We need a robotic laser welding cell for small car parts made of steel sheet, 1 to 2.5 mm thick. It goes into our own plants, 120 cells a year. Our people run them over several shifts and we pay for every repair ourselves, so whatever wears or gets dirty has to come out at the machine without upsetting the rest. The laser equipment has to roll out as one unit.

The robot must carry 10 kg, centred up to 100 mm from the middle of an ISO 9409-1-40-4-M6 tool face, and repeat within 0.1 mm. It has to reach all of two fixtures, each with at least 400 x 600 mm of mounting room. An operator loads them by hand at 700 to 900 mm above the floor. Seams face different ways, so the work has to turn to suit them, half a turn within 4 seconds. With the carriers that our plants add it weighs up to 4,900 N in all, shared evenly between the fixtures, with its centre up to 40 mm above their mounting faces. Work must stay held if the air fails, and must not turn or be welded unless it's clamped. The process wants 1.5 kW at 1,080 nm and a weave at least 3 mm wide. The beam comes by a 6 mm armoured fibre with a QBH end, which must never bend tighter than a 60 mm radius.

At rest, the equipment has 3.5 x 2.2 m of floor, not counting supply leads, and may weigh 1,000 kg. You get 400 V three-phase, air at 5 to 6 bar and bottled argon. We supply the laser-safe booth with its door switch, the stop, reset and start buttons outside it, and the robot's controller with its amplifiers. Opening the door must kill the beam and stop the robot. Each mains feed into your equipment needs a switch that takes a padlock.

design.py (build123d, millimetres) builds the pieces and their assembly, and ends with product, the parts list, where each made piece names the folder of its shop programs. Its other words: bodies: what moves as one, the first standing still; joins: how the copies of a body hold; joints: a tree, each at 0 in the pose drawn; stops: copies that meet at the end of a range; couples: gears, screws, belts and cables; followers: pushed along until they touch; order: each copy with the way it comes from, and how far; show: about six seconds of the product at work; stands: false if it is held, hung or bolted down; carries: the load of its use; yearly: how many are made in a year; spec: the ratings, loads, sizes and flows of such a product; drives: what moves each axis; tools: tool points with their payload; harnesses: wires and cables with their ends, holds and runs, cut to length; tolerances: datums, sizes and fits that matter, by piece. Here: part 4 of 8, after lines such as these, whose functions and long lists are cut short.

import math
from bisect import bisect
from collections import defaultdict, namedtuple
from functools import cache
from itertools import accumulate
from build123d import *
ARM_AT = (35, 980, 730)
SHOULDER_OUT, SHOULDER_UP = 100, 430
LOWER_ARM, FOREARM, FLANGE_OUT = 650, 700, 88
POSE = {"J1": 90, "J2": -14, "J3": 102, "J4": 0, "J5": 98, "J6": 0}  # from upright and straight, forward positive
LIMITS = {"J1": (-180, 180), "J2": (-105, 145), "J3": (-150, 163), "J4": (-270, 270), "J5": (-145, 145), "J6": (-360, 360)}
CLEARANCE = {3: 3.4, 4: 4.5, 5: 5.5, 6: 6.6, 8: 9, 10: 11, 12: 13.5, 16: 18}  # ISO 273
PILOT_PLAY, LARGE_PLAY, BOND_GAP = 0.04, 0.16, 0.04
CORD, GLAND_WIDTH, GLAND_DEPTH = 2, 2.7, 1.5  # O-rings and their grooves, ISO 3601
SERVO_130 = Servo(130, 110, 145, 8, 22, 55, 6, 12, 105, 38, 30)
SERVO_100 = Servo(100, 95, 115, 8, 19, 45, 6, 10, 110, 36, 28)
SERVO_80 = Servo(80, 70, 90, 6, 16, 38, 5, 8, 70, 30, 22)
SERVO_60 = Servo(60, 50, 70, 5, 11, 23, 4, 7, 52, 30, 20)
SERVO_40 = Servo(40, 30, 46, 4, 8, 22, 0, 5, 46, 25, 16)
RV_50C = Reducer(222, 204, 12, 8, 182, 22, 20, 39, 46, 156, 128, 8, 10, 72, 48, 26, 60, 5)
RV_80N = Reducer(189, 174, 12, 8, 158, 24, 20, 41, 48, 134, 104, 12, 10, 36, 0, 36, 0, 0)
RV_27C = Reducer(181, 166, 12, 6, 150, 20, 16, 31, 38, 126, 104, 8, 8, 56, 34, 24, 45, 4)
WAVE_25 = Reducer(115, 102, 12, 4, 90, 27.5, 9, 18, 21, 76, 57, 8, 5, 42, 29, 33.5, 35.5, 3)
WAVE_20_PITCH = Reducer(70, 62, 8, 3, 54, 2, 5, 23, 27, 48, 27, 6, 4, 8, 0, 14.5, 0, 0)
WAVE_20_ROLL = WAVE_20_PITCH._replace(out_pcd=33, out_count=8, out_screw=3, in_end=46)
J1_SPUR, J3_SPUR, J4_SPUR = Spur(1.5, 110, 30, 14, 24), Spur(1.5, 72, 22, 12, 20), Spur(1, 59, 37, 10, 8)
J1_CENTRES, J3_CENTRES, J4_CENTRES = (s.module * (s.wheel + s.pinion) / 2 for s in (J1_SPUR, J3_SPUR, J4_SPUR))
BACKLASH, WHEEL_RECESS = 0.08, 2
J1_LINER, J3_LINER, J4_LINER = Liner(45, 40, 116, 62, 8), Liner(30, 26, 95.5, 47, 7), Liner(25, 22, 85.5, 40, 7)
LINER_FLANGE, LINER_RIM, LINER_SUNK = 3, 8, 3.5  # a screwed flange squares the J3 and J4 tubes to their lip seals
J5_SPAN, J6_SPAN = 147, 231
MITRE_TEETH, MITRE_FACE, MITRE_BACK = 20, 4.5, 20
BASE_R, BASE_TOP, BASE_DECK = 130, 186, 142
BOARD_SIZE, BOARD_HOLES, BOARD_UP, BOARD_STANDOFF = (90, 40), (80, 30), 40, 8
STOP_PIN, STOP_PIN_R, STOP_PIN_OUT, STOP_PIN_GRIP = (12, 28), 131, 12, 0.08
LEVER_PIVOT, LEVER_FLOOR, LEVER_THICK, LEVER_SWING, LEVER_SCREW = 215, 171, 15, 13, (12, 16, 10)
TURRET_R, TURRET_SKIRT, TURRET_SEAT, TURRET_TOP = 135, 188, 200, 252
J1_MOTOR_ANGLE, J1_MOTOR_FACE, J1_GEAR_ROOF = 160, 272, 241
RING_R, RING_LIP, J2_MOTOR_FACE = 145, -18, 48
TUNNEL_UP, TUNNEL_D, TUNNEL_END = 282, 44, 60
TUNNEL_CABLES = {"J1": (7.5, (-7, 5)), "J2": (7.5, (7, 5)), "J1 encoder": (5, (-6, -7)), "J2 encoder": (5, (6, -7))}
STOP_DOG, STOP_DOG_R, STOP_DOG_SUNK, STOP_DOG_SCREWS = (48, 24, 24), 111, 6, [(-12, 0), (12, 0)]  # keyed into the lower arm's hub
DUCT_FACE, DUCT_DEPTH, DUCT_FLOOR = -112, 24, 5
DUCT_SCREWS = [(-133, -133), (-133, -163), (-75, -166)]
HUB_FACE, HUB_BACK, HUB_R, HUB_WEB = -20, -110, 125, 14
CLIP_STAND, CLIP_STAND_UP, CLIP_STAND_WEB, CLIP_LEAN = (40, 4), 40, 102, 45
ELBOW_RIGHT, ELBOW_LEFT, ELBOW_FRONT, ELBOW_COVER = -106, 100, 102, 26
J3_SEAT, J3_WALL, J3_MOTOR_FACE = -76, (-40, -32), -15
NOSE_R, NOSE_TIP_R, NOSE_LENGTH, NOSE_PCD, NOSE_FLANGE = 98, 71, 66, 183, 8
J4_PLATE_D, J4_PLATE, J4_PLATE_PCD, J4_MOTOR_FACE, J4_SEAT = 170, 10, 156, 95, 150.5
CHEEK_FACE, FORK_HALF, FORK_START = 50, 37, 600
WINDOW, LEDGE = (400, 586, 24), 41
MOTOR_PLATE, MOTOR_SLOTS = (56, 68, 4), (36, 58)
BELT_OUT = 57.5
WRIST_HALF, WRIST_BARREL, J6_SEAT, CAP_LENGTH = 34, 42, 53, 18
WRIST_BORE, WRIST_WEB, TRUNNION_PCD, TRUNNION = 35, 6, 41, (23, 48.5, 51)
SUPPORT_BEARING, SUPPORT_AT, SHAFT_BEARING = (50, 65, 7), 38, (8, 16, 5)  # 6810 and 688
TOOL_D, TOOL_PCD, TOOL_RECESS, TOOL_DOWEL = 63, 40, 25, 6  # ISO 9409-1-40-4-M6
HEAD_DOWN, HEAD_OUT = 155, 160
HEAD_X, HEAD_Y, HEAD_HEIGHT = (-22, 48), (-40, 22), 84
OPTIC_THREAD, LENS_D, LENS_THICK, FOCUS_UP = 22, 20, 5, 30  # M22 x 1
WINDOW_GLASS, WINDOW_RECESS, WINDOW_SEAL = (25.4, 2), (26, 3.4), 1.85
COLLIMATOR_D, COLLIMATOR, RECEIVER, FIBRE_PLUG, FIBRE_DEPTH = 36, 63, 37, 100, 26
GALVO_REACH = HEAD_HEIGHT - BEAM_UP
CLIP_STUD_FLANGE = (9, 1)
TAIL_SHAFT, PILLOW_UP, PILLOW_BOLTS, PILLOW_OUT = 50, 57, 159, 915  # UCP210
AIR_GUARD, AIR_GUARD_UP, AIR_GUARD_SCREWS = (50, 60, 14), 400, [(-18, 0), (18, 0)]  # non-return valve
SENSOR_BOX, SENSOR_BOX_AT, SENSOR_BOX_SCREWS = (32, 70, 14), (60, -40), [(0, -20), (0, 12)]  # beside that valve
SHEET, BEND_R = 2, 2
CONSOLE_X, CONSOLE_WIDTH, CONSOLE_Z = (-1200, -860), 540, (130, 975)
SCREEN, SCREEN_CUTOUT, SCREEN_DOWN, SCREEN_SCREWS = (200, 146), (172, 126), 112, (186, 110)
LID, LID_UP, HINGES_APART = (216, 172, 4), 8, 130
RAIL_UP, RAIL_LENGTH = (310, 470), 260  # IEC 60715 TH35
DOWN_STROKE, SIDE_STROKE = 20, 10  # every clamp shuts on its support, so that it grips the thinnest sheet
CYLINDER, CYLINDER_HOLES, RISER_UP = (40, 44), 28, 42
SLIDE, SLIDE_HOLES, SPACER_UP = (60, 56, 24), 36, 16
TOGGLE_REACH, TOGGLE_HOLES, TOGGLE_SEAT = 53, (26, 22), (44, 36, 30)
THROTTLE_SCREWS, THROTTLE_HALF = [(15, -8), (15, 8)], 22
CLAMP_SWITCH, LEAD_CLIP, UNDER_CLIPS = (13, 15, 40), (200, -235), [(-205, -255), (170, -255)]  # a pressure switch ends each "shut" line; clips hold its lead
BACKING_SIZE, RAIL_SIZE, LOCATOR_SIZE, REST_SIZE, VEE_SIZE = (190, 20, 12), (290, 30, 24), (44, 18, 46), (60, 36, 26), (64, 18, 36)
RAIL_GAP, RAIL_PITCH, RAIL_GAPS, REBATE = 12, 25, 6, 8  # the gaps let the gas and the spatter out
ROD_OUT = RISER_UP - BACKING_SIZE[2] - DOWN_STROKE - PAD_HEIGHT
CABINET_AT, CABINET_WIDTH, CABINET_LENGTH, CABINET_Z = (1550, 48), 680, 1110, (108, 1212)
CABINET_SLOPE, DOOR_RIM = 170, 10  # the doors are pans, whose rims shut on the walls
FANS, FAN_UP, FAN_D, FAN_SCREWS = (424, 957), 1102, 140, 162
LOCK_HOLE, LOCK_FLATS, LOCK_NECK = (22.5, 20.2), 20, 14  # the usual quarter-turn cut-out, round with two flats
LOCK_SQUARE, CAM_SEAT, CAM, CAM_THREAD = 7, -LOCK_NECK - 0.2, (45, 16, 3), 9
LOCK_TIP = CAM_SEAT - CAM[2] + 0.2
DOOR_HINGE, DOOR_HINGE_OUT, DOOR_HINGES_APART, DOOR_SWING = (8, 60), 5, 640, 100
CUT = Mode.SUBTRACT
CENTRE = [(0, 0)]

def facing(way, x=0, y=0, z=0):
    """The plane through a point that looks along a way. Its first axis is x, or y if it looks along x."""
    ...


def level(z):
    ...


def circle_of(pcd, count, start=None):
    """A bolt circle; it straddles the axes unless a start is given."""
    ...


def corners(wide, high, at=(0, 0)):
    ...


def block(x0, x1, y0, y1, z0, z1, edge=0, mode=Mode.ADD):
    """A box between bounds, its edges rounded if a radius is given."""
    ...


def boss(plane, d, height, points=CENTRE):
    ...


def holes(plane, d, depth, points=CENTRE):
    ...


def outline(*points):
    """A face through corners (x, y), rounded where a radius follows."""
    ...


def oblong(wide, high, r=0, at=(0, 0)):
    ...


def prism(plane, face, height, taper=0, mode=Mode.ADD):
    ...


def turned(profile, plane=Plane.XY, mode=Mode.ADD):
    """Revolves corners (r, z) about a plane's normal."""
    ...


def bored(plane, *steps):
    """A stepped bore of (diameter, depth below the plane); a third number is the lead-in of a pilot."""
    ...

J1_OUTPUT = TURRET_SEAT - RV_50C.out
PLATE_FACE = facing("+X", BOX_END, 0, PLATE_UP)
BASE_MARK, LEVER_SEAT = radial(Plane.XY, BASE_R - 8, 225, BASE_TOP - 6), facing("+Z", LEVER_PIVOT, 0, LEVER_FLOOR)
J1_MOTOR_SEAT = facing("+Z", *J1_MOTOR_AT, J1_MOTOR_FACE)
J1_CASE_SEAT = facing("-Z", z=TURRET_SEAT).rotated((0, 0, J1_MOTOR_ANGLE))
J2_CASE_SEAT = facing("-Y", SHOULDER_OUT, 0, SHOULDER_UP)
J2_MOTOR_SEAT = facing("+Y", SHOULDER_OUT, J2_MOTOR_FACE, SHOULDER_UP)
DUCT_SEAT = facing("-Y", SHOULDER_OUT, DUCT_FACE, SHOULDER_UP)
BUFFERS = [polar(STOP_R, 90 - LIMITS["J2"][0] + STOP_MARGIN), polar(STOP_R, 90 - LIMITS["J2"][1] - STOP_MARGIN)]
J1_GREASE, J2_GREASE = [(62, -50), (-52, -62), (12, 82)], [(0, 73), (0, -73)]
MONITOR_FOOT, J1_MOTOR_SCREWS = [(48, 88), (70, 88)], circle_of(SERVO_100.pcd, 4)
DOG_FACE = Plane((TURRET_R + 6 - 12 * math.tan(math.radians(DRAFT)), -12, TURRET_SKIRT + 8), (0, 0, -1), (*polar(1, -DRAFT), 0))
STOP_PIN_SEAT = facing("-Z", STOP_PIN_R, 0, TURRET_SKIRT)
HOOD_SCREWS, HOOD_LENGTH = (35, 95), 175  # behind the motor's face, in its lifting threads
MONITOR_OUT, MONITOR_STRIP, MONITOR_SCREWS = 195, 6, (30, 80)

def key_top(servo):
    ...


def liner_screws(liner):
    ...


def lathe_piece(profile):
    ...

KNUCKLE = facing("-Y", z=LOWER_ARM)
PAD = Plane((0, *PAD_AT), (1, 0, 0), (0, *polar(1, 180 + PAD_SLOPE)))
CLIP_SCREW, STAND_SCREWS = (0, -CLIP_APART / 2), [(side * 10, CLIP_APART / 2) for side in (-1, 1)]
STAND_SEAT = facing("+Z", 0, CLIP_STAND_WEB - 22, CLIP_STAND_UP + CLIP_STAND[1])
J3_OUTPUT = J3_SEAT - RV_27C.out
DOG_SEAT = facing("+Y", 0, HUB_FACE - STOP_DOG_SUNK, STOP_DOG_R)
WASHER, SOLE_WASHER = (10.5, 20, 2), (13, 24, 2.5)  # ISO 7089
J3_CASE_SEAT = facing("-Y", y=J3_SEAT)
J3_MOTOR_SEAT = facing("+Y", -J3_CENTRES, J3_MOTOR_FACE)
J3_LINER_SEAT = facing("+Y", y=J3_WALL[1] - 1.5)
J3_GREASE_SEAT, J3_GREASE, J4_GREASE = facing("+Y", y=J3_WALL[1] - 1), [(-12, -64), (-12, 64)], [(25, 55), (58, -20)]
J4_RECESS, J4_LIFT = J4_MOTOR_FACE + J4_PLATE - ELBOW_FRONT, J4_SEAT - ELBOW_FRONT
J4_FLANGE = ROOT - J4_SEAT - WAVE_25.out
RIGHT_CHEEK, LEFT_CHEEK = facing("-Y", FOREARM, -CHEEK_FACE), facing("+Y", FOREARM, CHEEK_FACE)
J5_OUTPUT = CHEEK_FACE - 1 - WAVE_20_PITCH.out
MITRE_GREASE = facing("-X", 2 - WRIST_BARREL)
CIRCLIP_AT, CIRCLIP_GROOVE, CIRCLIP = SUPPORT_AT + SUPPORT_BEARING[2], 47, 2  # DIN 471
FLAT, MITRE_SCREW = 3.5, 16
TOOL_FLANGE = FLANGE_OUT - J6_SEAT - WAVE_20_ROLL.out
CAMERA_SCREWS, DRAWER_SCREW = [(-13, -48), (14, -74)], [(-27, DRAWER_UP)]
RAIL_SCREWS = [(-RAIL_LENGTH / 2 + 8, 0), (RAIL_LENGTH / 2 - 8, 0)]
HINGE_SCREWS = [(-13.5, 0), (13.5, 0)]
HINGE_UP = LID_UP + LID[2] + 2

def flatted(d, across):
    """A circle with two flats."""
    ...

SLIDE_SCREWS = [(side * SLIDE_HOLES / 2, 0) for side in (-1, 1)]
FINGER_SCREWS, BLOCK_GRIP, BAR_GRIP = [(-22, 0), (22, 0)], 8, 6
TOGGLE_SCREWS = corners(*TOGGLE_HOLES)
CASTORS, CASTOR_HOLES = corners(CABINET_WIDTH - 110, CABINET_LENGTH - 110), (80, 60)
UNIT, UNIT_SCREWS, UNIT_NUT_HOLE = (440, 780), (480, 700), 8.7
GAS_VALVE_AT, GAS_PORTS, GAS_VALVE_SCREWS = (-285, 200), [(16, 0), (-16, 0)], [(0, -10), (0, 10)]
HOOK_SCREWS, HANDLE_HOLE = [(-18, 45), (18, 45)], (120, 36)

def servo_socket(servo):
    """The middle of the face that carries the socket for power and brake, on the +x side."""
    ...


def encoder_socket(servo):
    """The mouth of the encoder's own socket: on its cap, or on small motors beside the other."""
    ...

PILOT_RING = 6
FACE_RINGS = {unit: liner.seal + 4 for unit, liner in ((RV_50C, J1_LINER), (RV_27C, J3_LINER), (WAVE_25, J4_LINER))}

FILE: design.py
def make_galvanometer():
    """The mirror's middle is the origin; the case lies up the shaft."""
    return lathe_piece([(1.55, 11), (7.48, 11), (7.48, GALVO_REACH), (9, GALVO_REACH), (9, GALVO_REACH + 34, 2), (0, GALVO_REACH + 34), (0, 30.1), (3.05, 30.1), (3.05, 14.9), (1.55, 14.9)])


def make_galvo_mirror():
    with BuildPart() as rotor:
        turned([(0, 5), (1.5, 5), (1.5, 15), (3, 15), (3, 30), (0, 30)])
        block(-6, 6, -1, 0, -5, 6)
    return rotor.part


def make_fixed_mirror():
    with BuildPart() as plug:
        boss(level(9), 15 - BOND_GAP, -HEAD_X[0] - 9)
        block(-6, 6, -1.5, 0, -5, 9)
    return plug.part


BAYONET_TURN, NIPPLE_OUT, NIPPLES_UP = 60, 19, (54, 70)


def make_fibre_socket():
    with BuildPart() as socket:  # QBH bayonet
        block(-18, 30, -24, 28, 0, RECEIVER, 2)
        boss(level(-10), OPTIC_THREAD, 10)
        bored(level(RECEIVER), (16, 5), (21, 8.1), (16, FIBRE_DEPTH + 2), (12, RECEIVER + 10))
        prism(level(RECEIVER - 6).rotated((0, 0, BAYONET_TURN)), oblong(20.4, 4), 6, mode=CUT)
    return socket.part


def make_fibre_plug():
    r = (16 - PILOT_PLAY) / 2
    with BuildPart() as plug:
        turned([(0, -FIBRE_DEPTH), (r, -FIBRE_DEPTH), (r, 0), (15, 0), (15, 14), (11, 16), (11, 36), (12.5, 36), (12.5, 44), (10, 46), (10, FIBRE_PLUG - 20), (0, FIBRE_PLUG - 20)])
        block(-10, 10, -1.5, 1.5, -8, -5)  # bayonet lugs
        boss(facing("-Y"), 9, NIPPLE_OUT, [(0, z) for z in NIPPLES_UP])  # water in and out
    return plug.part


def make_fibre_boot():
    return lathe_piece([(0, FIBRE_PLUG - 20), (7, FIBRE_PLUG - 20), (4.5, FIBRE_PLUG), (0, FIBRE_PLUG)])


def make_window_seal():
    """Its rim lies under the drawer's top, and its 15 degree cone leads it in under the slot's mouth"""
    r = WINDOW_RECESS[0] / 2 + 0.1
    return lathe_piece([(9.5, 0), (r, 0), (r, WINDOW_SEAL - 0.6), (r - 2.2, WINDOW_SEAL), (9.5, WINDOW_SEAL)])


def make_camera():
    with BuildPart() as camera:  # x and y as on the body's left face
        block(-18, 18.5, -84, -40, 0, 14)
        block(8, 44, -165, -80, 6, 38, 2)
        holes(level(14), CLEARANCE[4], 14, CAMERA_SCREWS)
    return camera.part


def make_push_fitting():
    return lathe_piece([(1.2, -4), (2.5, -4), (2.5, 0), (5, 0), (5, 14), (1.2, 14)])


TEE_OUT, TEE_ARM = 15, 18


def make_push_tee():
    with BuildPart() as tee:
        turned([(0, -4), (2.5, -4), (2.5, 0), (5, 0), (5, TEE_OUT), (0, TEE_OUT)])
        turned([(2.5, -TEE_ARM), (6.5, -TEE_ARM), (6.5, -8), (5.5, -7), (5.5, 7), (6.5, 8), (6.5, TEE_ARM), (2.5, TEE_ARM)], facing("+X", z=TEE_OUT))
        holes(facing("+X", TEE_ARM, 0, TEE_OUT), 5, 2 * TEE_ARM)
        holes(level(TEE_OUT), 2.4, TEE_OUT + 4)
    return tee.part


# ---------------------------------------------------------------- positioner and fixtures
def make_pillow_block():
    with BuildPart() as housing:
        block(-30, 30, -103, 103, -PILLOW_UP, 21 - PILLOW_UP)
        boss(facing("+X", -18), 112, 36)
        prism(facing("+X", -12), outline((-64, -38), (64, -38), (50, 0), (-50, 0)), 24)
        holes(facing("+X", 30), 62.1, 60)
        holes(level(21 - PILLOW_UP), 20, 21, [(0, side * PILLOW_BOLTS / 2) for side in (-1, 1)])
    return housing.part


INSERT_SCREWS = [facing("+X", TAIL_SHAFT / 2 + 8, 0, 25), facing("+Y", 0, TAIL_SHAFT / 2 + 8, 25)]


def make_pillow_insert():
    with BuildPart() as insert:
        turned([(TAIL_SHAFT / 2, -19), (31, -19), (31, 32.6), (TAIL_SHAFT / 2, 32.6)])
        for seat in INSERT_SCREWS:
            holes(seat, 8, 10)
    return insert.part


CYLINDER_PORTS, SLIDE_PORTS = [(0, 9), (0, 17 + DOWN_STROKE)], [(0, -5), (0, -19)]
CYLINDER_SIDE, SLIDE_REAR = facing("-Y", y=-CYLINDER[0] / 2), facing("-X", -SLIDE[0] / 2)


def make_cylinder():
    side, high = CYLINDER
    with BuildPart() as barrel:
        with BuildSketch():
            RectangleRounded(side, side, 4)
            with Locations(*corners(side, 14), (-7, side / 2), (7, side / 2)):
                Rectangle(4, 4, mode=CUT)
        extrude(amount=high)
        bored(facing("-Z"), (10.1, 10), (25, 18 + DOWN_STROKE))
        holes(level(high), CLEARANCE[5], high, corners(CYLINDER_HOLES, CYLINDER_HOLES))
        holes(CYLINDER_SIDE, 5, 5, CYLINDER_PORTS)
    return barrel.part


def make_cylinder_rod():
    return lathe_piece([(0, 8 - ROD_OUT), (2.5, 8 - ROD_OUT), (2.5, -ROD_OUT), (5, -ROD_OUT), (5, 10 + DOWN_STROKE), (12.45, 10 + DOWN_STROKE), (12.45, 18 + DOWN_STROKE), (0, 18 + DOWN_STROKE)])


def make_slide_cylinder():
    long, wide, high = SLIDE
    with BuildPart() as barrel:
        with BuildSketch(facing("+X", -long / 2, 0, high / 2)):
            RectangleRounded(wide, high, 2)
            with Locations((-20, high / 2), (20, high / 2), (-wide / 2, 0), (wide / 2, 0)):
                Rectangle(4, 4, mode=CUT)
        extrude(amount=long)
        for y in (-14, 14):
            bored(facing("+X", long / 2, y, high / 2), (8.1, 28), (16, 36 + SIDE_STROKE))
        holes(level(high), CLEARANCE[5], high, SLIDE_SCREWS)
        holes(SLIDE_REAR, 5, 5, SLIDE_PORTS)
    return barrel.part


SLIDE_NOSE = facing("+X", SLIDE[0] / 2 + 10, 0, SLIDE[2] / 2)


def make_slide_rods():
    with BuildPart() as rods:
        prism(SLIDE_NOSE.offset(-8), oblong(SLIDE[1], SLIDE[2] - 2, 2), 8)
        boss(SLIDE_NOSE.offset(-40 - SIDE_STROKE), 8, 33 + SIDE_STROKE, [(-14, 0), (14, 0)])
        boss(SLIDE_NOSE.offset(-46 - SIDE_STROKE), 15.9, 8, [(-14, 0), (14, 0)])
        holes(SLIDE_NOSE, 4, 8, FINGER_SCREWS)
    return rods.part


def make_toggle_clamp():
    tip = RAIL_SIZE[2] - REBATE + 2.5 - TOGGLE_SEAT[2]
    with BuildPart() as clamp:  # foot, links, bar and spindle as one, shut past centre on 2.5 mm work
        prism(Plane.XY, oblong(36, 32, 3), SHEET)
        prism(Plane.XZ.offset(-5), outline((-18, 0), (18, 0), (18, 24, 6), (6, 24), (-2, 13), (-18, 13, 4)), 10)
        prism(Plane.XZ.offset(-4), outline((-4, 14), (TOGGLE_REACH + 9, 14, 3), (TOGGLE_REACH + 9, 24, 3), (-4, 24)), 8)
        prism(Plane.XZ.offset(-3), outline((-15, 8), (-8, 8), (4, 24), (4, 36, 4), (-24, 36), (-24, 28), (-10, 28)), 6)
        boss(facing("+Y", y=-6), 6, 12, [(12, -18), (-12, -8), (-1, -31)])
        turned([(0, tip), (3, tip), (3, 10), (6, 10), (6, 28), (3, 28), (3, 34), (0, 34)], facing("+Z", TOGGLE_REACH))
        holes(level(SHEET), CLEARANCE[5], SHEET, TOGGLE_SCREWS)
    return clamp.part


def make_toggle_grip():
    with BuildPart() as grip:
        block(-76, -24, -8, 8, 26, 38, 3)
    return grip.part


THROTTLE_PORTS = [SPACER_UP - z for _, z in SLIDE_PORTS]


def make_twin_throttle():
    with BuildPart() as throttle:
        block(-8, 8, -14, 14, 0, 44, 2)
        block(0, 22, -14, 14, 0, 4)
        for z in THROTTLE_PORTS:
            boss(facing("+Y", 0, -THROTTLE_HALF, z), 13, 2 * THROTTLE_HALF)
            boss(facing("-X", z=z), 9, 20)
        holes(level(4), CLEARANCE[5], 4, THROTTLE_SCREWS)
    return throttle.part


def make_air_guard():
    wide, high, foot = AIR_GUARD
    with BuildPart() as guard:
        block(-wide / 2, wide / 2, -12, 12, 0, foot)
        block(-12, 12, -high / 2, high / 2, 0, 46, 2)
        holes(level(foot), CLEARANCE[5], foot, AIR_GUARD_SCREWS)
    return guard.part


def make_sensor_box():
    with BuildPart() as box:
        prism(Plane.XY, oblong(*SENSOR_BOX[:2], 2), SENSOR_BOX[2])
        holes(level(SENSOR_BOX[2]), CLEARANCE[5], SENSOR_BOX[2], SENSOR_BOX_SCREWS)
    return box.part


def make_clamp_switch():
    wide, high, long = CLAMP_SWITCH
    with BuildPart() as switch:  # its stem goes into a push-in fitting
        turned([(1.5, -8), (2.5, -8), (2.5, 0), (4, 0), (4, 6), (1.5, 6)])
        prism(level(6), oblong(wide, high, 2), long - 6)
    return switch.part


VALVE_PIVOT, VALVE_PORTS = 44, (12, 26)


def make_hand_valve():
    with BuildPart() as valve:
        block(-28, 28, -14, 14, 0, 36, 1)
        boss(facing("-X", -28), 13, 16, [(0, -z) for z in VALVE_PORTS])
        boss(facing("-Y", y=-14), 13, 16, [(0, 20)])
        for y in (-9, 5.05):
            block(-7, 7, y, y + 3.95, 36, VALVE_PIVOT + 6)
        boss(facing("+Y", 0, -6, VALVE_PIVOT), 4, 12)
        holes(level(36), CLEARANCE[5], 36, [(-20, 0), (20, 0)])
    return valve.part


def make_valve_lever():
    with BuildPart() as lever:
        turned([(0, -5), (5, -5), (5, 12), (7.5, 16), (7.5, 62, 4), (0, 62)])
        holes(facing("+Y", y=6), 4.1, 12)
    return lever.part


# ---------------------------------------------------------------- panels: the panel's face on z = 0
def panel_device(*head):
    """A 22 mm device with its threaded neck, and a lug for the hole's notch. Its button, knob or key is one with it"""
    with BuildPart() as device:
        turned([(0, -14), (11, -14), (11, 0), *head])
        block(-1.5, 1.5, 10, 12.7, 0.2 - SHEET, 0)
    return device.part


def make_stop_button():
    return panel_device((14.5, 0), (14.5, 12), (11, 13), (11, 22), (20, 24), (20, 33, 3), (0, 36))


def make_push_button():
    return panel_device((14.5, 0), (14.5, 10, 1), (12, 10), (12, 15, 2), (0, 15))


def make_beacon():
    return panel_device((32, 0), (32, 34, 6), (0, 34))


def make_key_switch():
    with BuildPart() as switch:
        add(panel_device((14.5, 0), (14.5, 8), (10, 10), (10, 16), (0, 16)))
        prism(Plane.XZ.offset(-1), outline((-4, 15), (4, 15), (4, 21), (11, 24), (11, 40, 6), (-11, 40, 6), (-11, 24), (-4, 21)), 2)
    return switch.part


def make_isolator():
    with BuildPart() as switch:
        add(panel_device((24, 0), (24, 14, 3), (0, 14)))
        block(-32, 32, -32, 32, 0, 5)
        block(-6, 6, -26, 26, 10, 30, 3)
        holes(facing("+X", 6, 0, 21), 7, 12, [(15, 0)])  # for a padlock
    return switch.part


def make_contact_block():
    with BuildPart() as contacts:
        boss(level(-12), 30, 12 - SHEET)
        block(-15, 15, -19, 19, -46, -12)
        holes(Plane.XY, 22, 15)
    return contacts.part


def make_door_lock():
    with BuildPart() as housing:  # its flange lies outside the door, its nut inside
        prism(level(-LOCK_NECK), flatted(22, LOCK_FLATS), LOCK_NECK)
        turned([(0, 0), (14, 0), (14, 2), (11, 5), (0, 5)])
        bored(level(5), (16.1, 9), (12.1, LOCK_NECK + 5))
    return housing.part


def make_lock_barrel():
    with BuildPart() as barrel:
        turned([(0, CAM_SEAT), (6, CAM_SEAT), (6, -3.95), (8, -3.95), (8, 5), (0, 5)])
        prism(level(LOCK_TIP), oblong(LOCK_SQUARE, LOCK_SQUARE), CAM[2])
        holes(facing("-Z", z=LOCK_TIP), 5, CAM_THREAD)
        block(-1, 1, -4, 4, -3, 5, mode=CUT)
    return barrel.part


def make_lock_cam():
    long, wide, thick = CAM
    with BuildPart() as cam:  # its ramped edges run in behind the doorway's rim
        block(-wide / 2, wide / 2, -9, long, CAM_SEAT - thick, CAM_SEAT)
        for side in (-1, 1):
            prism(Plane.XZ.offset(-long), outline((side * wide / 4, CAM_SEAT), (side * wide / 2, CAM_SEAT), (side * wide / 2, CAM_SEAT - thick / 2)), long / 2, mode=CUT)
        prism(level(CAM_SEAT - thick), oblong(LOCK_SQUARE + 0.1, LOCK_SQUARE + 0.1), thick, mode=CUT)
    return cam.part


GLASS = (150, 88)


def make_touch_screen():
    with BuildPart() as screen:
        prism(Plane.XY, oblong(*SCREEN, 5), LID_UP)
        chamfer(screen.edges().group_by(Axis.Z)[-1], 1.5)
        prism(level(-28), oblong(SCREEN_CUTOUT[0] - 1, SCREEN_CUTOUT[1] - 1, 3), 28)
        prism(level(LID_UP - 2), oblong(*GLASS, 0, (0, 6)), 2, mode=CUT)
        holes(facing("-Z"), 4, 6.5, corners(*SCREEN_SCREWS))
        holes(level(LID_UP), 3, 0.6, [(88, y) for y in (3, 14, 25)])  # status lamps
        block(-SCREEN[0], SCREEN[0], -50.5, -49.5, LID_UP - 0.5, LID_UP, mode=CUT)
    return screen.part


def make_hinge_base():
    with BuildPart() as base:
        block(-17, 17, -6, 6, 0, HINGE_UP + 4)
        block(-9.05, 9.05, -6, 6, 8, HINGE_UP + 4, mode=CUT)
        boss(facing("+X", -10, 0, HINGE_UP), 3, 20)
        holes(level(HINGE_UP + 4), CLEARANCE[4], HINGE_UP + 4, HINGE_SCREWS)
    return base.part


def make_hinge_leaf():
    with BuildPart() as leaf:
        boss(facing("+X", -9, 0, HINGE_UP), 8, 18)
        block(-9, 9, -10, 0, HINGE_UP - 2, HINGE_UP)
        block(-17, 17, -26, -8, HINGE_UP - 2, HINGE_UP)
        holes(facing("+X", 10, 0, HINGE_UP), 3.1, 20)
    return leaf.part


DOOR_PIN = facing("+Y", z=DOOR_HINGE[0] / 2 + 0.5)


def make_door_hinge_pin():
    r, half = DOOR_HINGE[0] / 2, DOOR_HINGE[1] / 2
    with BuildPart() as pin:
        turned([(0, -half), (r, -half), (r, 0), (2.5, 0), (2.5, half + 0.1), (r, half + 0.1), (r, half + 2), (0, half + 2)], DOOR_PIN)
        block(0, 16, -half, -0.5, 0, SHEET)
        with BuildPart():  # the stop that the door's face meets
            block(8, 16, -half, -half / 3, 0, 22)
            prism(Plane(DOOR_PIN.location * Rot(0, 0, DOOR_SWING)).offset(-half), oblong(40, 10, 0, (-20, DOOR_PIN.origin.Z - DOOR_RIM - SHEET + 5)), half, mode=CUT)
    return pin.part


def make_door_hinge_eye():
    with BuildPart() as eye:
        boss(DOOR_PIN, DOOR_HINGE[0], DOOR_HINGE[1] / 2)
        block(-DOOR_HINGE_OUT, 0, 0, DOOR_HINGE[1] / 2, 1.5, 7.5)
        holes(DOOR_PIN.offset(DOOR_HINGE[1]), 5.1, DOOR_HINGE[1])
    return eye.part


def make_din_rail():
    half = [(13.5, 0), (13.5, 6.5), (17.5, 6.5), (17.5, 7.5), (12.5, 7.5), (12.5, 1)]
    with BuildPart() as rail:  # IEC 60715 TH35
        prism(facing("+X", -RAIL_LENGTH / 2), outline(*half, *[(-y, z) for y, z in half[::-1]]), RAIL_LENGTH)
        holes(level(1), CLEARANCE[5], 1, RAIL_SCREWS)
    return rail.part


def make_rail_unit(wide, high, deep):
    with BuildPart() as unit:
        block(-wide / 2, wide / 2, -high / 2, high / 2, 4, deep - 20)
        block(-wide / 2, wide / 2, 14 - high / 2, high / 2 - 14, 4, deep)
        catch = [(17.8, 4), (17, 6), (17, 6.5), (17.5, 6.5), (17.5, 7.5)]
        prism(facing("+X", -wide), outline(*catch, *[(-y, z) for y, z in catch[::-1]]), 2 * wide, mode=CUT)
        for y in (-20, -17.5, 16.5, 19):  # slits free the two sprung catches
            block(-wide, wide, y, y + 1, 4 if abs(y) > 18 else 7.5, 22, mode=CUT)
    return unit.part


# ---------------------------------------------------------------- cabinet
CASTOR_PLATE, CASTOR_AXLE = 3, facing("+Y", 36, 0, 40 - CABINET_Z[0])


def make_castor_fork():
    with BuildPart() as fork:  # plate, fork and brake pedal as one, with the brake on
        prism(level(-CASTOR_PLATE), oblong(100, 85, 8), CASTOR_PLATE)
        boss(level(-16), 64, 14)
        for y in (-22.5, 20):
            prism(Plane.XZ.offset(y), outline((-22, -14), (26, -78, 6), (50, -78, 6), (22, -14)), 2.5)
        prism(Plane.XZ.offset(-15), outline((20, -14), (20, -17), (55, -25), (100, -34), (100, -31), (55, -22)), 30)
        boss(CASTOR_AXLE.offset(-22), 10, 44)
        holes(Plane.XY, CLEARANCE[8], CASTOR_PLATE, corners(*CASTOR_HOLES))
    return fork.part


def make_castor_wheel():
    with BuildPart() as tyre:
        turned([(5, -20), (11, -20), (11, -15), (40, -15, 4), (40, 15, 4), (11, 15), (11, 20), (5, 20)], CASTOR_AXLE)
    return tyre.part


GAS_PORT_OUT = 18


def make_gas_valve():
    with BuildPart() as valve:  # its fittings pass through the wall that it is screwed to
        block(-26, 26, -15, 15, 0, 28)
        block(-14, 14, 15, 50, 3, 25, 2)
        boss(facing("-Z"), 12, GAS_PORT_OUT, GAS_PORTS)
        holes(facing("-Z"), 4, 8, GAS_VALVE_SCREWS)
    return valve.part


def make_rack_unit(high):
    with BuildPart() as unit:
        block(-UNIT[0] / 2, UNIT[0] / 2, -UNIT[1] / 2, UNIT[1] / 2, 0, high)
        prism(Plane.XY, oblong(UNIT_SCREWS[0] + 24, UNIT_SCREWS[1] + 30, 5), 2.5)
        holes(level(2.5), 8, 2.5, corners(*UNIT_SCREWS))
    return unit.part


def make_fan_frame():
    with BuildPart() as frame:
        turned([(FAN_D / 2, -50), (FAN_D / 2 + 4, -50), (FAN_D / 2 + 4, -8), (86, -8), (86, 0), (FAN_D / 2, 0)])
        block(-FAN_D / 2 - 1, FAN_D / 2 + 1, -5, 5, -50, -46)
        turned([(0, -50), (26, -50), (26, -42), (4, -42), (4, -24), (8, -24), (8, -18), (0, -18)])
        holes(Plane.XY, 4, 8, circle_of(FAN_SCREWS, 4))
    return frame.part


def make_fan_impeller():
    with BuildPart() as impeller:
        turned([(4.05, -41.8), (26, -41.8), (26, -6, 5), (0, -6), (0, -17.9), (8.05, -17.9), (8.05, -24.1), (4.05, -24.1)])
        with Locations(*[Rot(0, 0, 72 * k) * Pos(42, 0, -24) * Rot(40, 0, 0) for k in range(5)]):
            Box(46, 38, 1.5)
    return impeller.part


def make_fan_guard():
    with BuildPart() as guard:
        with BuildSketch():
            for r, wide in ((78, 9), (62, 3), (50, 3), (38, 3), (26, 3), (14, 9)):
                Circle(r)
                Circle(r - wide, mode=CUT)
            with PolarLocations(49, 4, 45):
                Rectangle(74, 9)
        extrude(amount=2)
        holes(level(2), CLEARANCE[4], 2, circle_of(FAN_SCREWS, 4))
    return guard.part


def make_flush_pull():
    wide, high = HANDLE_HOLE
    with BuildPart() as pull:
        prism(Plane.XY, oblong(wide + 14, high + 12, 5), 3)
        prism(level(-16), oblong(wide - 0.2, high - 0.2, 2), 16)
        block(-wide / 2 - 0.5, wide / 2 + 0.5, -6, 6, -SHEET - 2, -SHEET)
        prism(level(-14.5), oblong(wide - 3, high - 3, 2), 20, mode=CUT)
    return pull.part


def make_pendant():
    with BuildPart() as pendant:  # it hangs by its handle
        prism(level(3), outline((-55, 14, 10), (-88, -35, 14), (-88, -175, 20), (-72, -200, 20), (-72, -330, 20), (72, -330, 20), (72, -200, 20), (88, -175, 20), (88, -35, 14), (55, 14, 10)), 28)
        prism(Plane.XY, oblong(80, 26, 6, (0, -13)), 40, mode=CUT)
        block(-66, 66, -160, -62, 29, 31, mode=CUT)
        with Locations((0, -250, 31)):
            with GridLocations(24, 24, 5, 5):
                Box(18, 18, 3)
    return pendant.part


def make_gland(m, cable):
    return lathe_piece([(cable / 2, -12), (m / 2, -12), (m / 2, 0), (0.625 * m, 0), (0.625 * m, 0.55 * m), (m / 2, 0.75 * m), (cable / 2, 0.75 * m)])


def make_grommet(hole, bore, deep, squeeze):
    return lathe_piece([(bore / 2, -deep), (hole / 2 - 0.5, -deep), (hole / 2 + squeeze, 3 * squeeze - deep), (hole / 2 + squeeze, 0), (hole / 2 + 2.5, 0), (hole / 2 + 2.5, 2), (bore / 2, 2)])


def make_tunnel_grommet():
    with BuildPart() as grommet:
        add(make_grommet(TUNNEL_D, 0, 8, 1.3))
        for d, at in TUNNEL_CABLES.values():
            holes(level(2), d, 10, [at])
    return grommet.part


def make_tube_plug():
    return lathe_piece([(0, -8), (2.5, -8), (2.5, 0), (4, 0), (4, 10), (0, 10)])


PENDANT_KNOBS = [facing("+Z", side * 62, -40, 31) for side in (-1, 1)]


def make_pendant_stop():
    with BuildPart() as stop:
        turned([(0, 0), (9, 0), (9, 8), (15, 9), (15, 17, 3), (0, 18)], PENDANT_KNOBS[1])
    return stop.part


def make_pendant_selector():
    with BuildPart() as selector:
        turned([(0, 0), (12, 0), (12, 6, 2), (0, 6)], PENDANT_KNOBS[0])
        prism(PENDANT_KNOBS[0], oblong(6, 20, 2), 15)
    return selector.part


# ================================================================ where each copy stands, and the order of assembly
PLACES, BODIES, JOINS = defaultdict(list), defaultdict(list, ground=[]), []
JOINTS, COUPLES, DRIVES, STOPS, FOLLOWERS = [], [], [], [], []
MOTORS, ENCODERS, CONTACTS, STUDS, GLANDS, CLIPS = {}, {}, {}, {}, {}, {}
WORLD = Location()
BASE = Pos(ARM_AT)
TURRET = BASE * Rot(0, 0, 180 + POSE["J1"])
ARM = TURRET * Pos(SHOULDER_OUT, 0, SHOULDER_UP) * Rot(0, POSE["J2"], 0)
ELBOW = ARM * Pos(0, 0, LOWER_ARM) * Rot(0, POSE["J3"] - 90, 0)
FORE = ELBOW * Rot(POSE["J4"], 0, 0)
WRIST = FORE * Pos(FOREARM, 0, 0) * Rot(0, POSE["J5"], 0)
TOOL = WRIST * Rot(POSE["J6"], 0, 0) * Plane((FLANGE_OUT, 0, 0), (0, 0, 1), (-1, 0, 0)).location
HEAD = TOOL * Pos(HEAD_OUT, 0, -HEAD_DOWN)
CONSOLE, CABINET = Pos(CONSOLE_X[1], 0, 0), Pos(*CABINET_AT, 0)
FLIP = Rot(180, 0, 0)


def on(frame, plane):
    return frame * plane.location


def up(z):
    return Pos(0, 0, z)


def point(frame, *at):
    return [round(v, 3) for v in (frame * Pos(*at)).position] if at else point(frame, 0, 0, 0)


def way(frame, along=(0, 0, 1)):
    return [round(v, 6) for v in (frame * Pos(along)).position - frame.position]


def copy(name, place, body):
    PLACES[name].append(place)
    BODIES[body].append(f"{name}-{len(PLACES[name])}")
    return BODIES[body][-1]


def step(steps, copies, frame, travel, along=(0, 0, 1)):
    """Copies come in along an axis of a frame; a negative travel is from the other side."""
    side = Vector(along) * math.copysign(1, travel)
    started = any("put" in s for s in steps)
    steps.append({"put": copies, "from": way(frame, side), "travel": abs(travel)} if started else {"put": copies})


def put(steps, name, place, body="ground", travel=60, along=(0, 0, 1), **joins):
    new = copy(name, place, body)
    step(steps, [new], place, travel, along)
    JOINS.extend([new, other, kind] for kind, others in joins.items() for other in ([others] if isinstance(others, str) else others))
    return new


def unit(steps, parts, place, travel=60, along=(0, 0, 1)):
    """The parts (name, body) of one bought unit go in together."""
    copies = [copy(name, place, body) for name, body in parts]
    step(steps, copies, place, travel, along)
    return copies


def group(steps, name, inner, frame, travel, along=(0, 0, 1)):
    steps.append({"group": name, "steps": inner})
    step(steps, ["@" + name], frame, travel, along)


def screws(steps, name, seat, points, body="ground", travel=None):
    """Screws whose heads bear on a seat."""
    length = float(name.rpartition("x")[2]) if "x" in name.split()[-1] else 10
    copies = [copy(name, seat * Pos(*p), body) for p in points]
    step(steps, copies, seat, travel or length + 25)
    return copies


def dowels(steps, name, face, sunk, points, into, body="ground"):
    """Pins pressed so deep into a face."""
    JOINS.extend([pin, into, "press"] for pin in screws(steps, name, face * up(-sunk), points, body, sunk + 4))


def clinch_nuts(steps, sheet, face, points, thick=SHEET, body="ground", name="Clinch nut"):
    """Pressed in from behind a sheet's face."""
    JOINS.extend([nut, sheet, "press"] for nut in screws(steps, name, face * up(-thick) * FLIP, [(x, -y) for x, y in points], body, 10))


def clip_on_stud(steps, name, face, sheet, body="ground"):
    seat = face * up(CLIP_STUD_FLANGE[1])
    put(steps, "Clip stud", seat, body, weld=sheet)
    CLIPS[name] = put(steps, "Loom clip", seat, body)
    put(steps, "Lock nut M4", seat * up(2), body)


def earth_stud(steps, name, face, sheet, body="ground"):
    STUDS[name] = put(steps, "Earth stud", face * up(2), body, 20, weld=sheet)
    put(steps, "Earth nut", face * up(4), body, 20)


def placed(name):
    piece, _, number = name.rpartition("-")
    return PLACES[piece][int(number) - 1]


def by_way_of(steps, *moves):
    """Gives the last step several straight moves, from its place outward."""
    steps[-1] = {"put": steps[-1]["put"], "path": [list(move) for move in moves]}


def hinge(name, parent, body, frame, along=(0, 0, 1), **more):
    JOINTS.append({"name": name, "type": "hinge", "on": parent, "moves": body, "at": point(frame), "axis": way(frame, along), **more})


def axis(name, parent, body, frame, along):
    hinge(name, parent, body, frame, along, range=[limit - POSE[name] for limit in LIMITS[name]])


def motor(steps, joint, servo, place, body, screw, rating, travel=-80):
    """A servomotor with its screws; rating: rated and peak torque and speed at the joint."""
    name = f"Motor {servo.side}"
    parts = unit(steps, [(f"{name} stator", body), (f"{name} rotor", f"{joint} rotor"), (f"{name} brake", body), (f"{name} encoder", body)], place, travel)
    screws(steps, screw, place * up(-servo.flange) * FLIP, circle_of(servo.pcd, 4), body)
    hinge(f"{joint} rotor", body, f"{joint} rotor", place)
    DRIVES.append({"joint": joint, "by": parts[:2], **dict(zip(("rated", "peak", "speed"), rating)), "brake": True})
    MOTORS[joint] = (parts[2], place * Pos(servo_socket(servo)))
    ENCODERS[joint] = (parts[3 if servo.side > 80 else 2], place * Pos(encoder_socket(servo)))
    return parts


def reducer(steps, joint, name, place, case_body, output_body, ratio, input_body=None, travel=80):
    shaft = input_body or f"{joint} input"
    parts = unit(steps, [(f"{name} case", case_body), (f"{name} output", output_body), (f"{name} input", shaft)], place, travel)
    if not input_body:
        hinge(shaft, case_body, shaft, place)
    COUPLES.append({"follows": shaft, "drive": joint, "ratio": ratio, "between": [parts[2], parts[1]], "unit": True})
    return parts


def sealed_reducer(joint, name, kind, place, case_body, output_body, ratio, input_body=None):
    """A reducer with an O-ring on its pilot and, if it is hollow, one inside its output's screws."""
    steps = []
    reducer(steps, joint, name, place, case_body, output_body, ratio, input_body)
    put(steps, f"O-ring {kind.body - 2 * GLAND_DEPTH:g}", place * up(-PILOT_RING), case_body, -40)
    if kind in FACE_RINGS:
        put(steps, f"O-ring {FACE_RINGS[kind]}", place * up(kind.out - GLAND_DEPTH + CORD / 2), output_body, 20)
    return steps


def geared_reducer(joint, name, kind, spur, place, case_body, output_body, ratio, screw):
    """A hollow reducer with the spur wheel on its input; +x of place points to the motor."""
    steps = sealed_reducer(joint, name, kind, place, case_body, output_body, ratio)
    seat = place * up(WHEEL_RECESS - kind.in_end) * FLIP
    put(steps, f"{joint} wheel", seat, f"{joint} input", 30)
    screws(steps, screw, seat * up(spur.width - kind.in_screw), circle_of(kind.in_pcd, 6), f"{joint} input")
    return steps


def geared_motor(steps, joint, servo, spur, place, reach, body, screw, rating, travel):
    """A motor whose pinion's far face stands reach from the flange."""
    aside = []
    parts = motor(aside, joint, servo, place, body, screw, rating)
    flange_screws = aside.pop()
    seat = place * up(reach) * FLIP * Rot(0, 0, SPUR_PHASE[joint])
    PLACES[f"Motor {servo.side} rotor"][-1] = place * Rot(0, 0, -SPUR_PHASE[joint])
    put(aside, f"{joint} pinion", seat, f"{joint} rotor", -60)
    screws(aside, "Set screw M4x4", on(seat, facing("+X", key_top(servo) + 4, 0, spur.width + spur.hub / 2)), CENTRE, f"{joint} rotor")
    group(steps, f"{joint} motor", aside, place, travel)
    steps.append(flange_screws)
    COUPLES.append({"follows": f"{joint} rotor", "drive": f"{joint} input", "ratio": -spur.wheel / spur.pinion, "between": [f"{joint} pinion-1", f"{joint} wheel-1"]})
    return parts


def gap_toward(angle, spur):
    """The turn that brings a gap of the pinion to face the wheel, which lies at that angle."""
    return (angle + 180 / spur.pinion) % (360 / spur.pinion)


SPUR_PHASE = {"J1": gap_toward(J1_MOTOR_ANGLE + 90, J1_SPUR), "J3": gap_toward(0, J3_SPUR), "J4": gap_toward(90, J4_SPUR)}


def base_and_turret():
    steps = []
    turret = put(steps, "Turret", TURRET, "turret")
    dowels(steps, "Stop pin", on(TURRET, STOP_PIN_SEAT), STOP_PIN[1] - STOP_PIN_OUT, CENTRE, turret, "turret")
    put(steps, "J1 liner", TURRET * up(BASE_DECK - 2 + J1_LINER.length) * FLIP, "turret", 130, glue=turret)
    seat = on(TURRET, J1_CASE_SEAT)
    group(steps, "J1 reducer", geared_reducer("J1", "Reducer 50C", RV_50C, J1_SPUR, seat, "turret", "ground", 32.54, "Cap screw M5x16"), seat, 120)
    screws(steps, "Cap screw M8x35", seat * up(RV_50C.flange), circle_of(RV_50C.pcd, RV_50C.count), "turret")
    base = []
    put(base, "Base", BASE)
    put(base, "Lip seal 45", BASE * up(J1_OUTPUT - J1_LINER.seal_width), press="Base-1")
    pivot = on(BASE, LEVER_SEAT)
    lever = put(base, "Stop lever", pivot, "stop lever")
    screws(base, "Shoulder screw", pivot, CENTRE)
    hinge("stop lever", "ground", "stop lever", pivot, range=[-LEVER_SWING, LEVER_SWING])
    FOLLOWERS.append({"joint": "stop lever", "between": [lever, "Stop pin-1"], "pushed": True})
    STOPS.extend({"joint": "stop lever", "at": at, "between": [lever, "Base-1"]} for at in (-LEVER_SWING, LEVER_SWING))
    group(steps, "base", base, BASE, -100)
    screws(steps, "Cap screw M10x30", BASE * up(BASE_DECK - 2) * FLIP, circle_of(RV_50C.out_pcd, RV_50C.out_count))
    PLACES["Reducer 50C output"][0] = BASE * up(TURRET_SEAT) * FLIP
    geared_motor(steps, "J1", SERVO_100, J1_SPUR, on(TURRET, J1_MOTOR_SEAT) * Rot(0, 0, 90) * FLIP, J1_MOTOR_FACE - TURRET_SEAT - RV_50C.in_end + WHEEL_RECESS,
                 "turret", "Cap screw M8x25", (450, 1200, 250), -80)
    screws(steps, "Grease plug", TURRET * up(TURRET_TOP), J1_GREASE, "turret")
    seat = on(TURRET, J2_CASE_SEAT)
    group(steps, "J2 reducer", sealed_reducer("J2", "Reducer 80N", RV_80N, seat, "turret", "lower arm", -121, "J2 rotor"), seat, 80)
    screws(steps, "Cap screw M8x35", seat * up(RV_80N.flange), circle_of(RV_80N.pcd, RV_80N.count), "turret")
    screws(steps, "Buffer", seat, BUFFERS, "turret")
    screws(steps, "Grease plug", on(TURRET, J2_MOTOR_SEAT), J2_GREASE, "turret")
    motor(steps, "J2", SERVO_130, seat * up(-J2_MOTOR_FACE) * Rot(0, 0, -90), "turret", "Cap screw M8x25", (620, 1850, 250))
    PLACES["Reducer 80N input"][-1] = seat * Rot(0, 0, -90)
    hood = TURRET * Pos(SHOULDER_OUT, J2_MOTOR_FACE, SHOULDER_UP + SERVO_130.side / 2) * Rot(0, 0, 180)
    put(steps, "Motor hood", hood, "turret", 120)
    screws(steps, "Button screw M6x10", hood * up(SHEET), [(0, -y) for y in HOOD_SCREWS], "turret")
    return steps

def lower_arm(steps):
    aside = []
    arm = put(aside, "Lower arm", ARM, "lower arm")
    put(aside, "Lip seal 30", on(ARM, facing("+Y", 0, J3_OUTPUT - J3_LINER.seal_width, LOWER_ARM)), "lower arm", press=arm)
    put(aside, "Stop dog", on(ARM, DOG_SEAT), "lower arm")
    screws(aside, "Cap screw M8x30", on(ARM, DOG_SEAT.offset(STOP_DOG[2] - 9)), STOP_DOG_SCREWS, "lower arm")
    group(steps, "lower arm", aside, ARM, 80, (0, -1, 0))
    PLACES["Reducer 80N output"][-1] = on(ARM, Plane.XZ)
    for name, out in (("Washer M10", 0), ("Cap screw M10x35", WASHER[2])):
        screws(steps, name, on(ARM, Plane.XZ.offset(RV_80N.out + HUB_WEB + out)), circle_of(RV_80N.out_pcd, RV_80N.out_count), "lower arm")
    duct = on(TURRET, DUCT_SEAT)
    put(steps, "Cable duct", duct, "turret")
    screws(steps, "Button screw M6x12", duct * up(DUCT_FLOOR - 1.5), DUCT_SCREWS, "turret")


def screwed_liner(steps, name, liner, seat, housing):
    put(steps, name, seat, "elbow", -liner.length - 140, glue=housing)
    screws(steps, "Cap screw M3x8", seat * up(-LINER_FLANGE) * Rot(0, 180, 0), liner_screws(liner), "elbow", 150)


def elbow():
    steps = []
    housing = put(steps, "Elbow", ELBOW, "elbow")
    screwed_liner(steps, "J3 liner", J3_LINER, on(ELBOW, J3_LINER_SEAT) * Rot(0, 180, 0), housing)
    seat = on(ELBOW, J3_CASE_SEAT) * Rot(0, 0, 180)
    group(steps, "J3 reducer", geared_reducer("J3", "Reducer 27C", RV_27C, J3_SPUR, seat, "elbow", "lower arm", 36.57, "Cap screw M4x12"), seat, 120)
    PLACES["Reducer 27C output"][0] = on(ARM, KNUCKLE.offset(-J3_SEAT))
    screws(steps, "Cap screw M6x30", seat * up(RV_27C.flange), circle_of(RV_27C.pcd, RV_27C.count), "elbow")
    screws(steps, "Grease plug", on(ELBOW, J3_GREASE_SEAT), J3_GREASE, "elbow")
    geared_motor(steps, "J3", SERVO_80, J3_SPUR, on(ELBOW, J3_MOTOR_SEAT) * FLIP, J3_MOTOR_FACE - J3_SEAT - RV_27C.in_end + WHEEL_RECESS, "elbow", "Cap screw M6x20", (250, 660, 215), -170)
    cartridge, plate = [], []
    nose = on(ELBOW, facing("+X", ELBOW_FRONT))
    put(cartridge, "Elbow nose", nose, "elbow")
    seat = nose * up(J4_LIFT) * Rot(0, 0, 90)
    group(cartridge, "J4 reducer", geared_reducer("J4", "Wave unit 25", WAVE_25, J4_SPUR, seat, "elbow", "forearm", -50, "Cap screw M3x10"), seat, 80)
    screws(cartridge, "Cap screw M4x16", seat * up(WAVE_25.flange), circle_of(WAVE_25.pcd, WAVE_25.count), "elbow")
    back = on(ELBOW, facing("+X", J4_MOTOR_FACE))
    put(plate, "J4 motor plate", back, "elbow")
    screwed_liner(plate, "J4 liner", J4_LINER, back * up(LINER_SUNK), "J4 motor plate-1")
    screws(plate, "Grease plug", back * FLIP, J4_GREASE, "elbow")
    geared_motor(plate, "J4", SERVO_60, J4_SPUR, back * Pos(0, J4_CENTRES), J4_SEAT - WAVE_25.in_end + WHEEL_RECESS - J4_MOTOR_FACE, "elbow", "Cap screw M5x16", (35, 98, 365), -50)
    group(cartridge, "J4 motor plate", plate, back, -110)
    screws(cartridge, "Cap screw M4x12", back * up(4) * FLIP, circle_of(J4_PLATE_PCD, 4), "elbow")
    group(steps, "J4 cartridge", cartridge, nose, 140)
    screws(steps, "Cap screw M5x16", nose * up(NOSE_FLANGE), circle_of(NOSE_PCD, 8), "elbow")
    flange, seat = [], on(FORE, facing("+X", J4_SEAT + WAVE_25.out))
    put(flange, "J4 flange", seat, "forearm")
    put(flange, "Lip seal 25", seat * up(J4_LINER.seal_width) * FLIP, "forearm", press="J4 flange-1")
    group(steps, "J4 flange", flange, seat, 40)
    screws(steps, "Cap screw M5x20", seat * up(J4_FLANGE + 2.5), circle_of(WAVE_25.out_pcd, WAVE_25.out_count), "forearm")
    return steps


def on_flat(steps, name, place, body, travel, at=0):
    """A pulley or gear whose set screw bears on its shaft's flat."""
    new = put(steps, name, place, body, travel)
    screws(steps, "Set screw M4x4", on(place, facing("+X", FLAT + 4, 0, at)), CENTRE, body)
    return new


def forearm():
    steps, roll, trunnion = [], [], []
    fork = put(steps, "Forearm", FORE, "forearm")
    housing = []
    put(housing, "Wrist body", WRIST, "wrist")
    screws(housing, "Grease plug", on(WRIST, MITRE_GREASE), CENTRE, "wrist")
    group(steps, "wrist body", housing, FORE, 120, (1, 0, 0))
    seat = on(FORE, RIGHT_CHEEK) * up(-1) * FLIP
    reducer(steps, "J5", "Wave unit J5", seat, "forearm", "wrist", -80, travel=-50)
    PLACES["Wave unit J5 output"][0] = on(WRIST, facing("+Y", y=1 - CHEEK_FACE))
    screws(steps, "Cap screw M3x10", seat * FLIP, circle_of(WAVE_20_PITCH.pcd, WAVE_20_PITCH.count), "forearm")
    across = on(WRIST, facing("+Y"))
    screws(steps, "Cap screw M4x12", across * up(WRIST_WEB - J5_OUTPUT), circle_of(WAVE_20_PITCH.out_pcd, WAVE_20_PITCH.out_count), "wrist")
    seat = on(WRIST, facing("+X", J6_SEAT))
    reducer(roll, "J6", "Wave unit J6", seat, "wrist", "tool", -50)
    meshed = Rot(0, 0, 180 / MITRE_TEETH + POSE["J5"])
    PLACES["Wave unit J6 input"][0] = seat * meshed
    driven = on_flat(roll, "Mitre gear", seat * up(-J6_SEAT) * meshed, "J6 input", -30, MITRE_SCREW)
    group(steps, "J6 reducer", roll, seat, 70)
    put(steps, "Wrist cap", seat * up(WAVE_20_ROLL.flange), "wrist")
    screws(steps, "Cap screw M3x25", seat * up(WAVE_20_ROLL.flange + CAP_LENGTH - 4), circle_of(WAVE_20_ROLL.pcd, WAVE_20_ROLL.count), "wrist")
    flange = TOOL * up(TOOL_FLANGE) * Rot(0, 180, 0)
    pinned = []
    put(pinned, "Dowel", TOOL * Pos(0, TOOL_PCD / 2, -6), "tool", -30, press=put(pinned, "Tool flange", flange, "tool"))
    group(steps, "tool flange", pinned, flange, 60)
    screws(steps, "Cap screw M3x10", flange * up(TOOL_FLANGE - 3.5), circle_of(WAVE_20_ROLL.out_pcd, WAVE_20_ROLL.out_count), "tool")
    # the J6 drive crosses J5 on its axis
    line = on(FORE, facing("+Y", FOREARM))
    put(trunnion, "Trunnion", across, "wrist")
    rings, pressed = [("Bearing 688 outer", "wrist"), ("Bearing 688 inner", "J6 shaft")], []
    outboard = unit(pressed, rings, across * up(TRUNNION[1] - SHAFT_BEARING[2]))
    shaft = put(pressed, "Mitre shaft", line, "J6 shaft", 70, press=outboard[1])
    group(trunnion, "mitre shaft", pressed, line, 70)
    inboard = unit(trunnion, rings, across * up(TRUNNION[0]), -30)
    JOINS.extend([[inboard[1], shaft, "press"], *[[outer, "Trunnion-1", "glue"] for outer, _ in (outboard, inboard)]])  # retaining compound, as on the larger bearing
    put(trunnion, "Spacer ring", line * up(MITRE_BACK), "J6 shaft", -30)
    driver = on_flat(trunnion, "Mitre gear", line, "J6 shaft", -30, MITRE_SCREW)
    group(steps, "trunnion", trunnion, across, 70)
    screws(steps, "Cap screw M3x20", across * up(TRUNNION[1]), circle_of(TRUNNION_PCD, 4), "wrist")
    rings = unit(steps, [("Bearing 6810 outer", "forearm"), ("Bearing 6810 inner", "wrist")], across * up(SUPPORT_AT), 40)
    JOINS.extend([[rings[0], fork, "glue"], [rings[1], "Trunnion-1", "press"]])
    put(steps, "Circlip", across * up(CIRCLIP_AT), "wrist", 30)
    put(steps, "Spacer ring", line * up(TRUNNION[1]), "J6 shaft", 30)
    hinge("J6 shaft", "wrist", "J6 shaft", line)
    COUPLES.append({"follows": "J6 shaft", "drive": "J6 input", "ratio": -1, "between": [driver, driven]})
    for joint, side, span, shaft, rating in (("J5", RIGHT_CHEEK, J5_SPAN, "J5 input", (24, 51, 380)), ("J6", LEFT_CHEEK, J6_SPAN, "J6 shaft", (16, 34, 700))):
        aside, ledge = [], on(FORE, side) * Pos(-span, 0, LEDGE - CHEEK_FACE) * Rot(0, 0, 180)
        put(aside, "Wrist motor plate", ledge, "forearm")
        motor(aside, joint, SERVO_40, ledge, "forearm", "Cap screw M4x10", rating, -40)
        small = on_flat(aside, "Pulley", ledge * up(BELT_OUT - LEDGE), f"{joint} rotor", 30)
        group(steps, f"{joint} motor", aside, ledge, 120)
        screws(steps, "Cap screw M4x10", ledge * up(MOTOR_PLATE[2]), corners(*MOTOR_SLOTS), "forearm")
        large = on_flat(steps, "Plain pulley", on(FORE, side) * up(BELT_OUT - CHEEK_FACE), shaft, 30)
        belt = put(steps, f"{joint} belt", on(FORE, side) * Pos(-span, 0, BELT_OUT - CHEEK_FACE), "forearm", 30)
        COUPLES.append({"follows": f"{joint} rotor", "drive": shaft, "between": [small, large], "belt": belt})
    DRIVES[-1]["with"] = "J5"
    return steps


REAR_PLATE, GROMMET_AT = on(BASE, PLATE_FACE), on(TURRET, facing("+Y", 0, TUNNEL_END, TUNNEL_UP))
BOARD = REAR_PLATE * Pos(0, BOARD_UP, -BOARD_STANDOFF) * Rot(0, 180, 0)
CLIP_STAND_AT = on(ARM, PAD.offset(SHEET))
ARM_CLIPS = [CLIP_STAND_AT * Pos(*CLIP_SCREW), on(CLIP_STAND_AT, STAND_SEAT) * Rot(0, 0, -CLIP_LEAN)]
VIDEO_CLIP = on(TURRET, DOG_FACE) * Rot(0, 0, -20)
MONITOR_AT = on(TURRET, facing("+X", MONITOR_OUT, MONITOR_FOOT[0][1], TURRET_TOP))
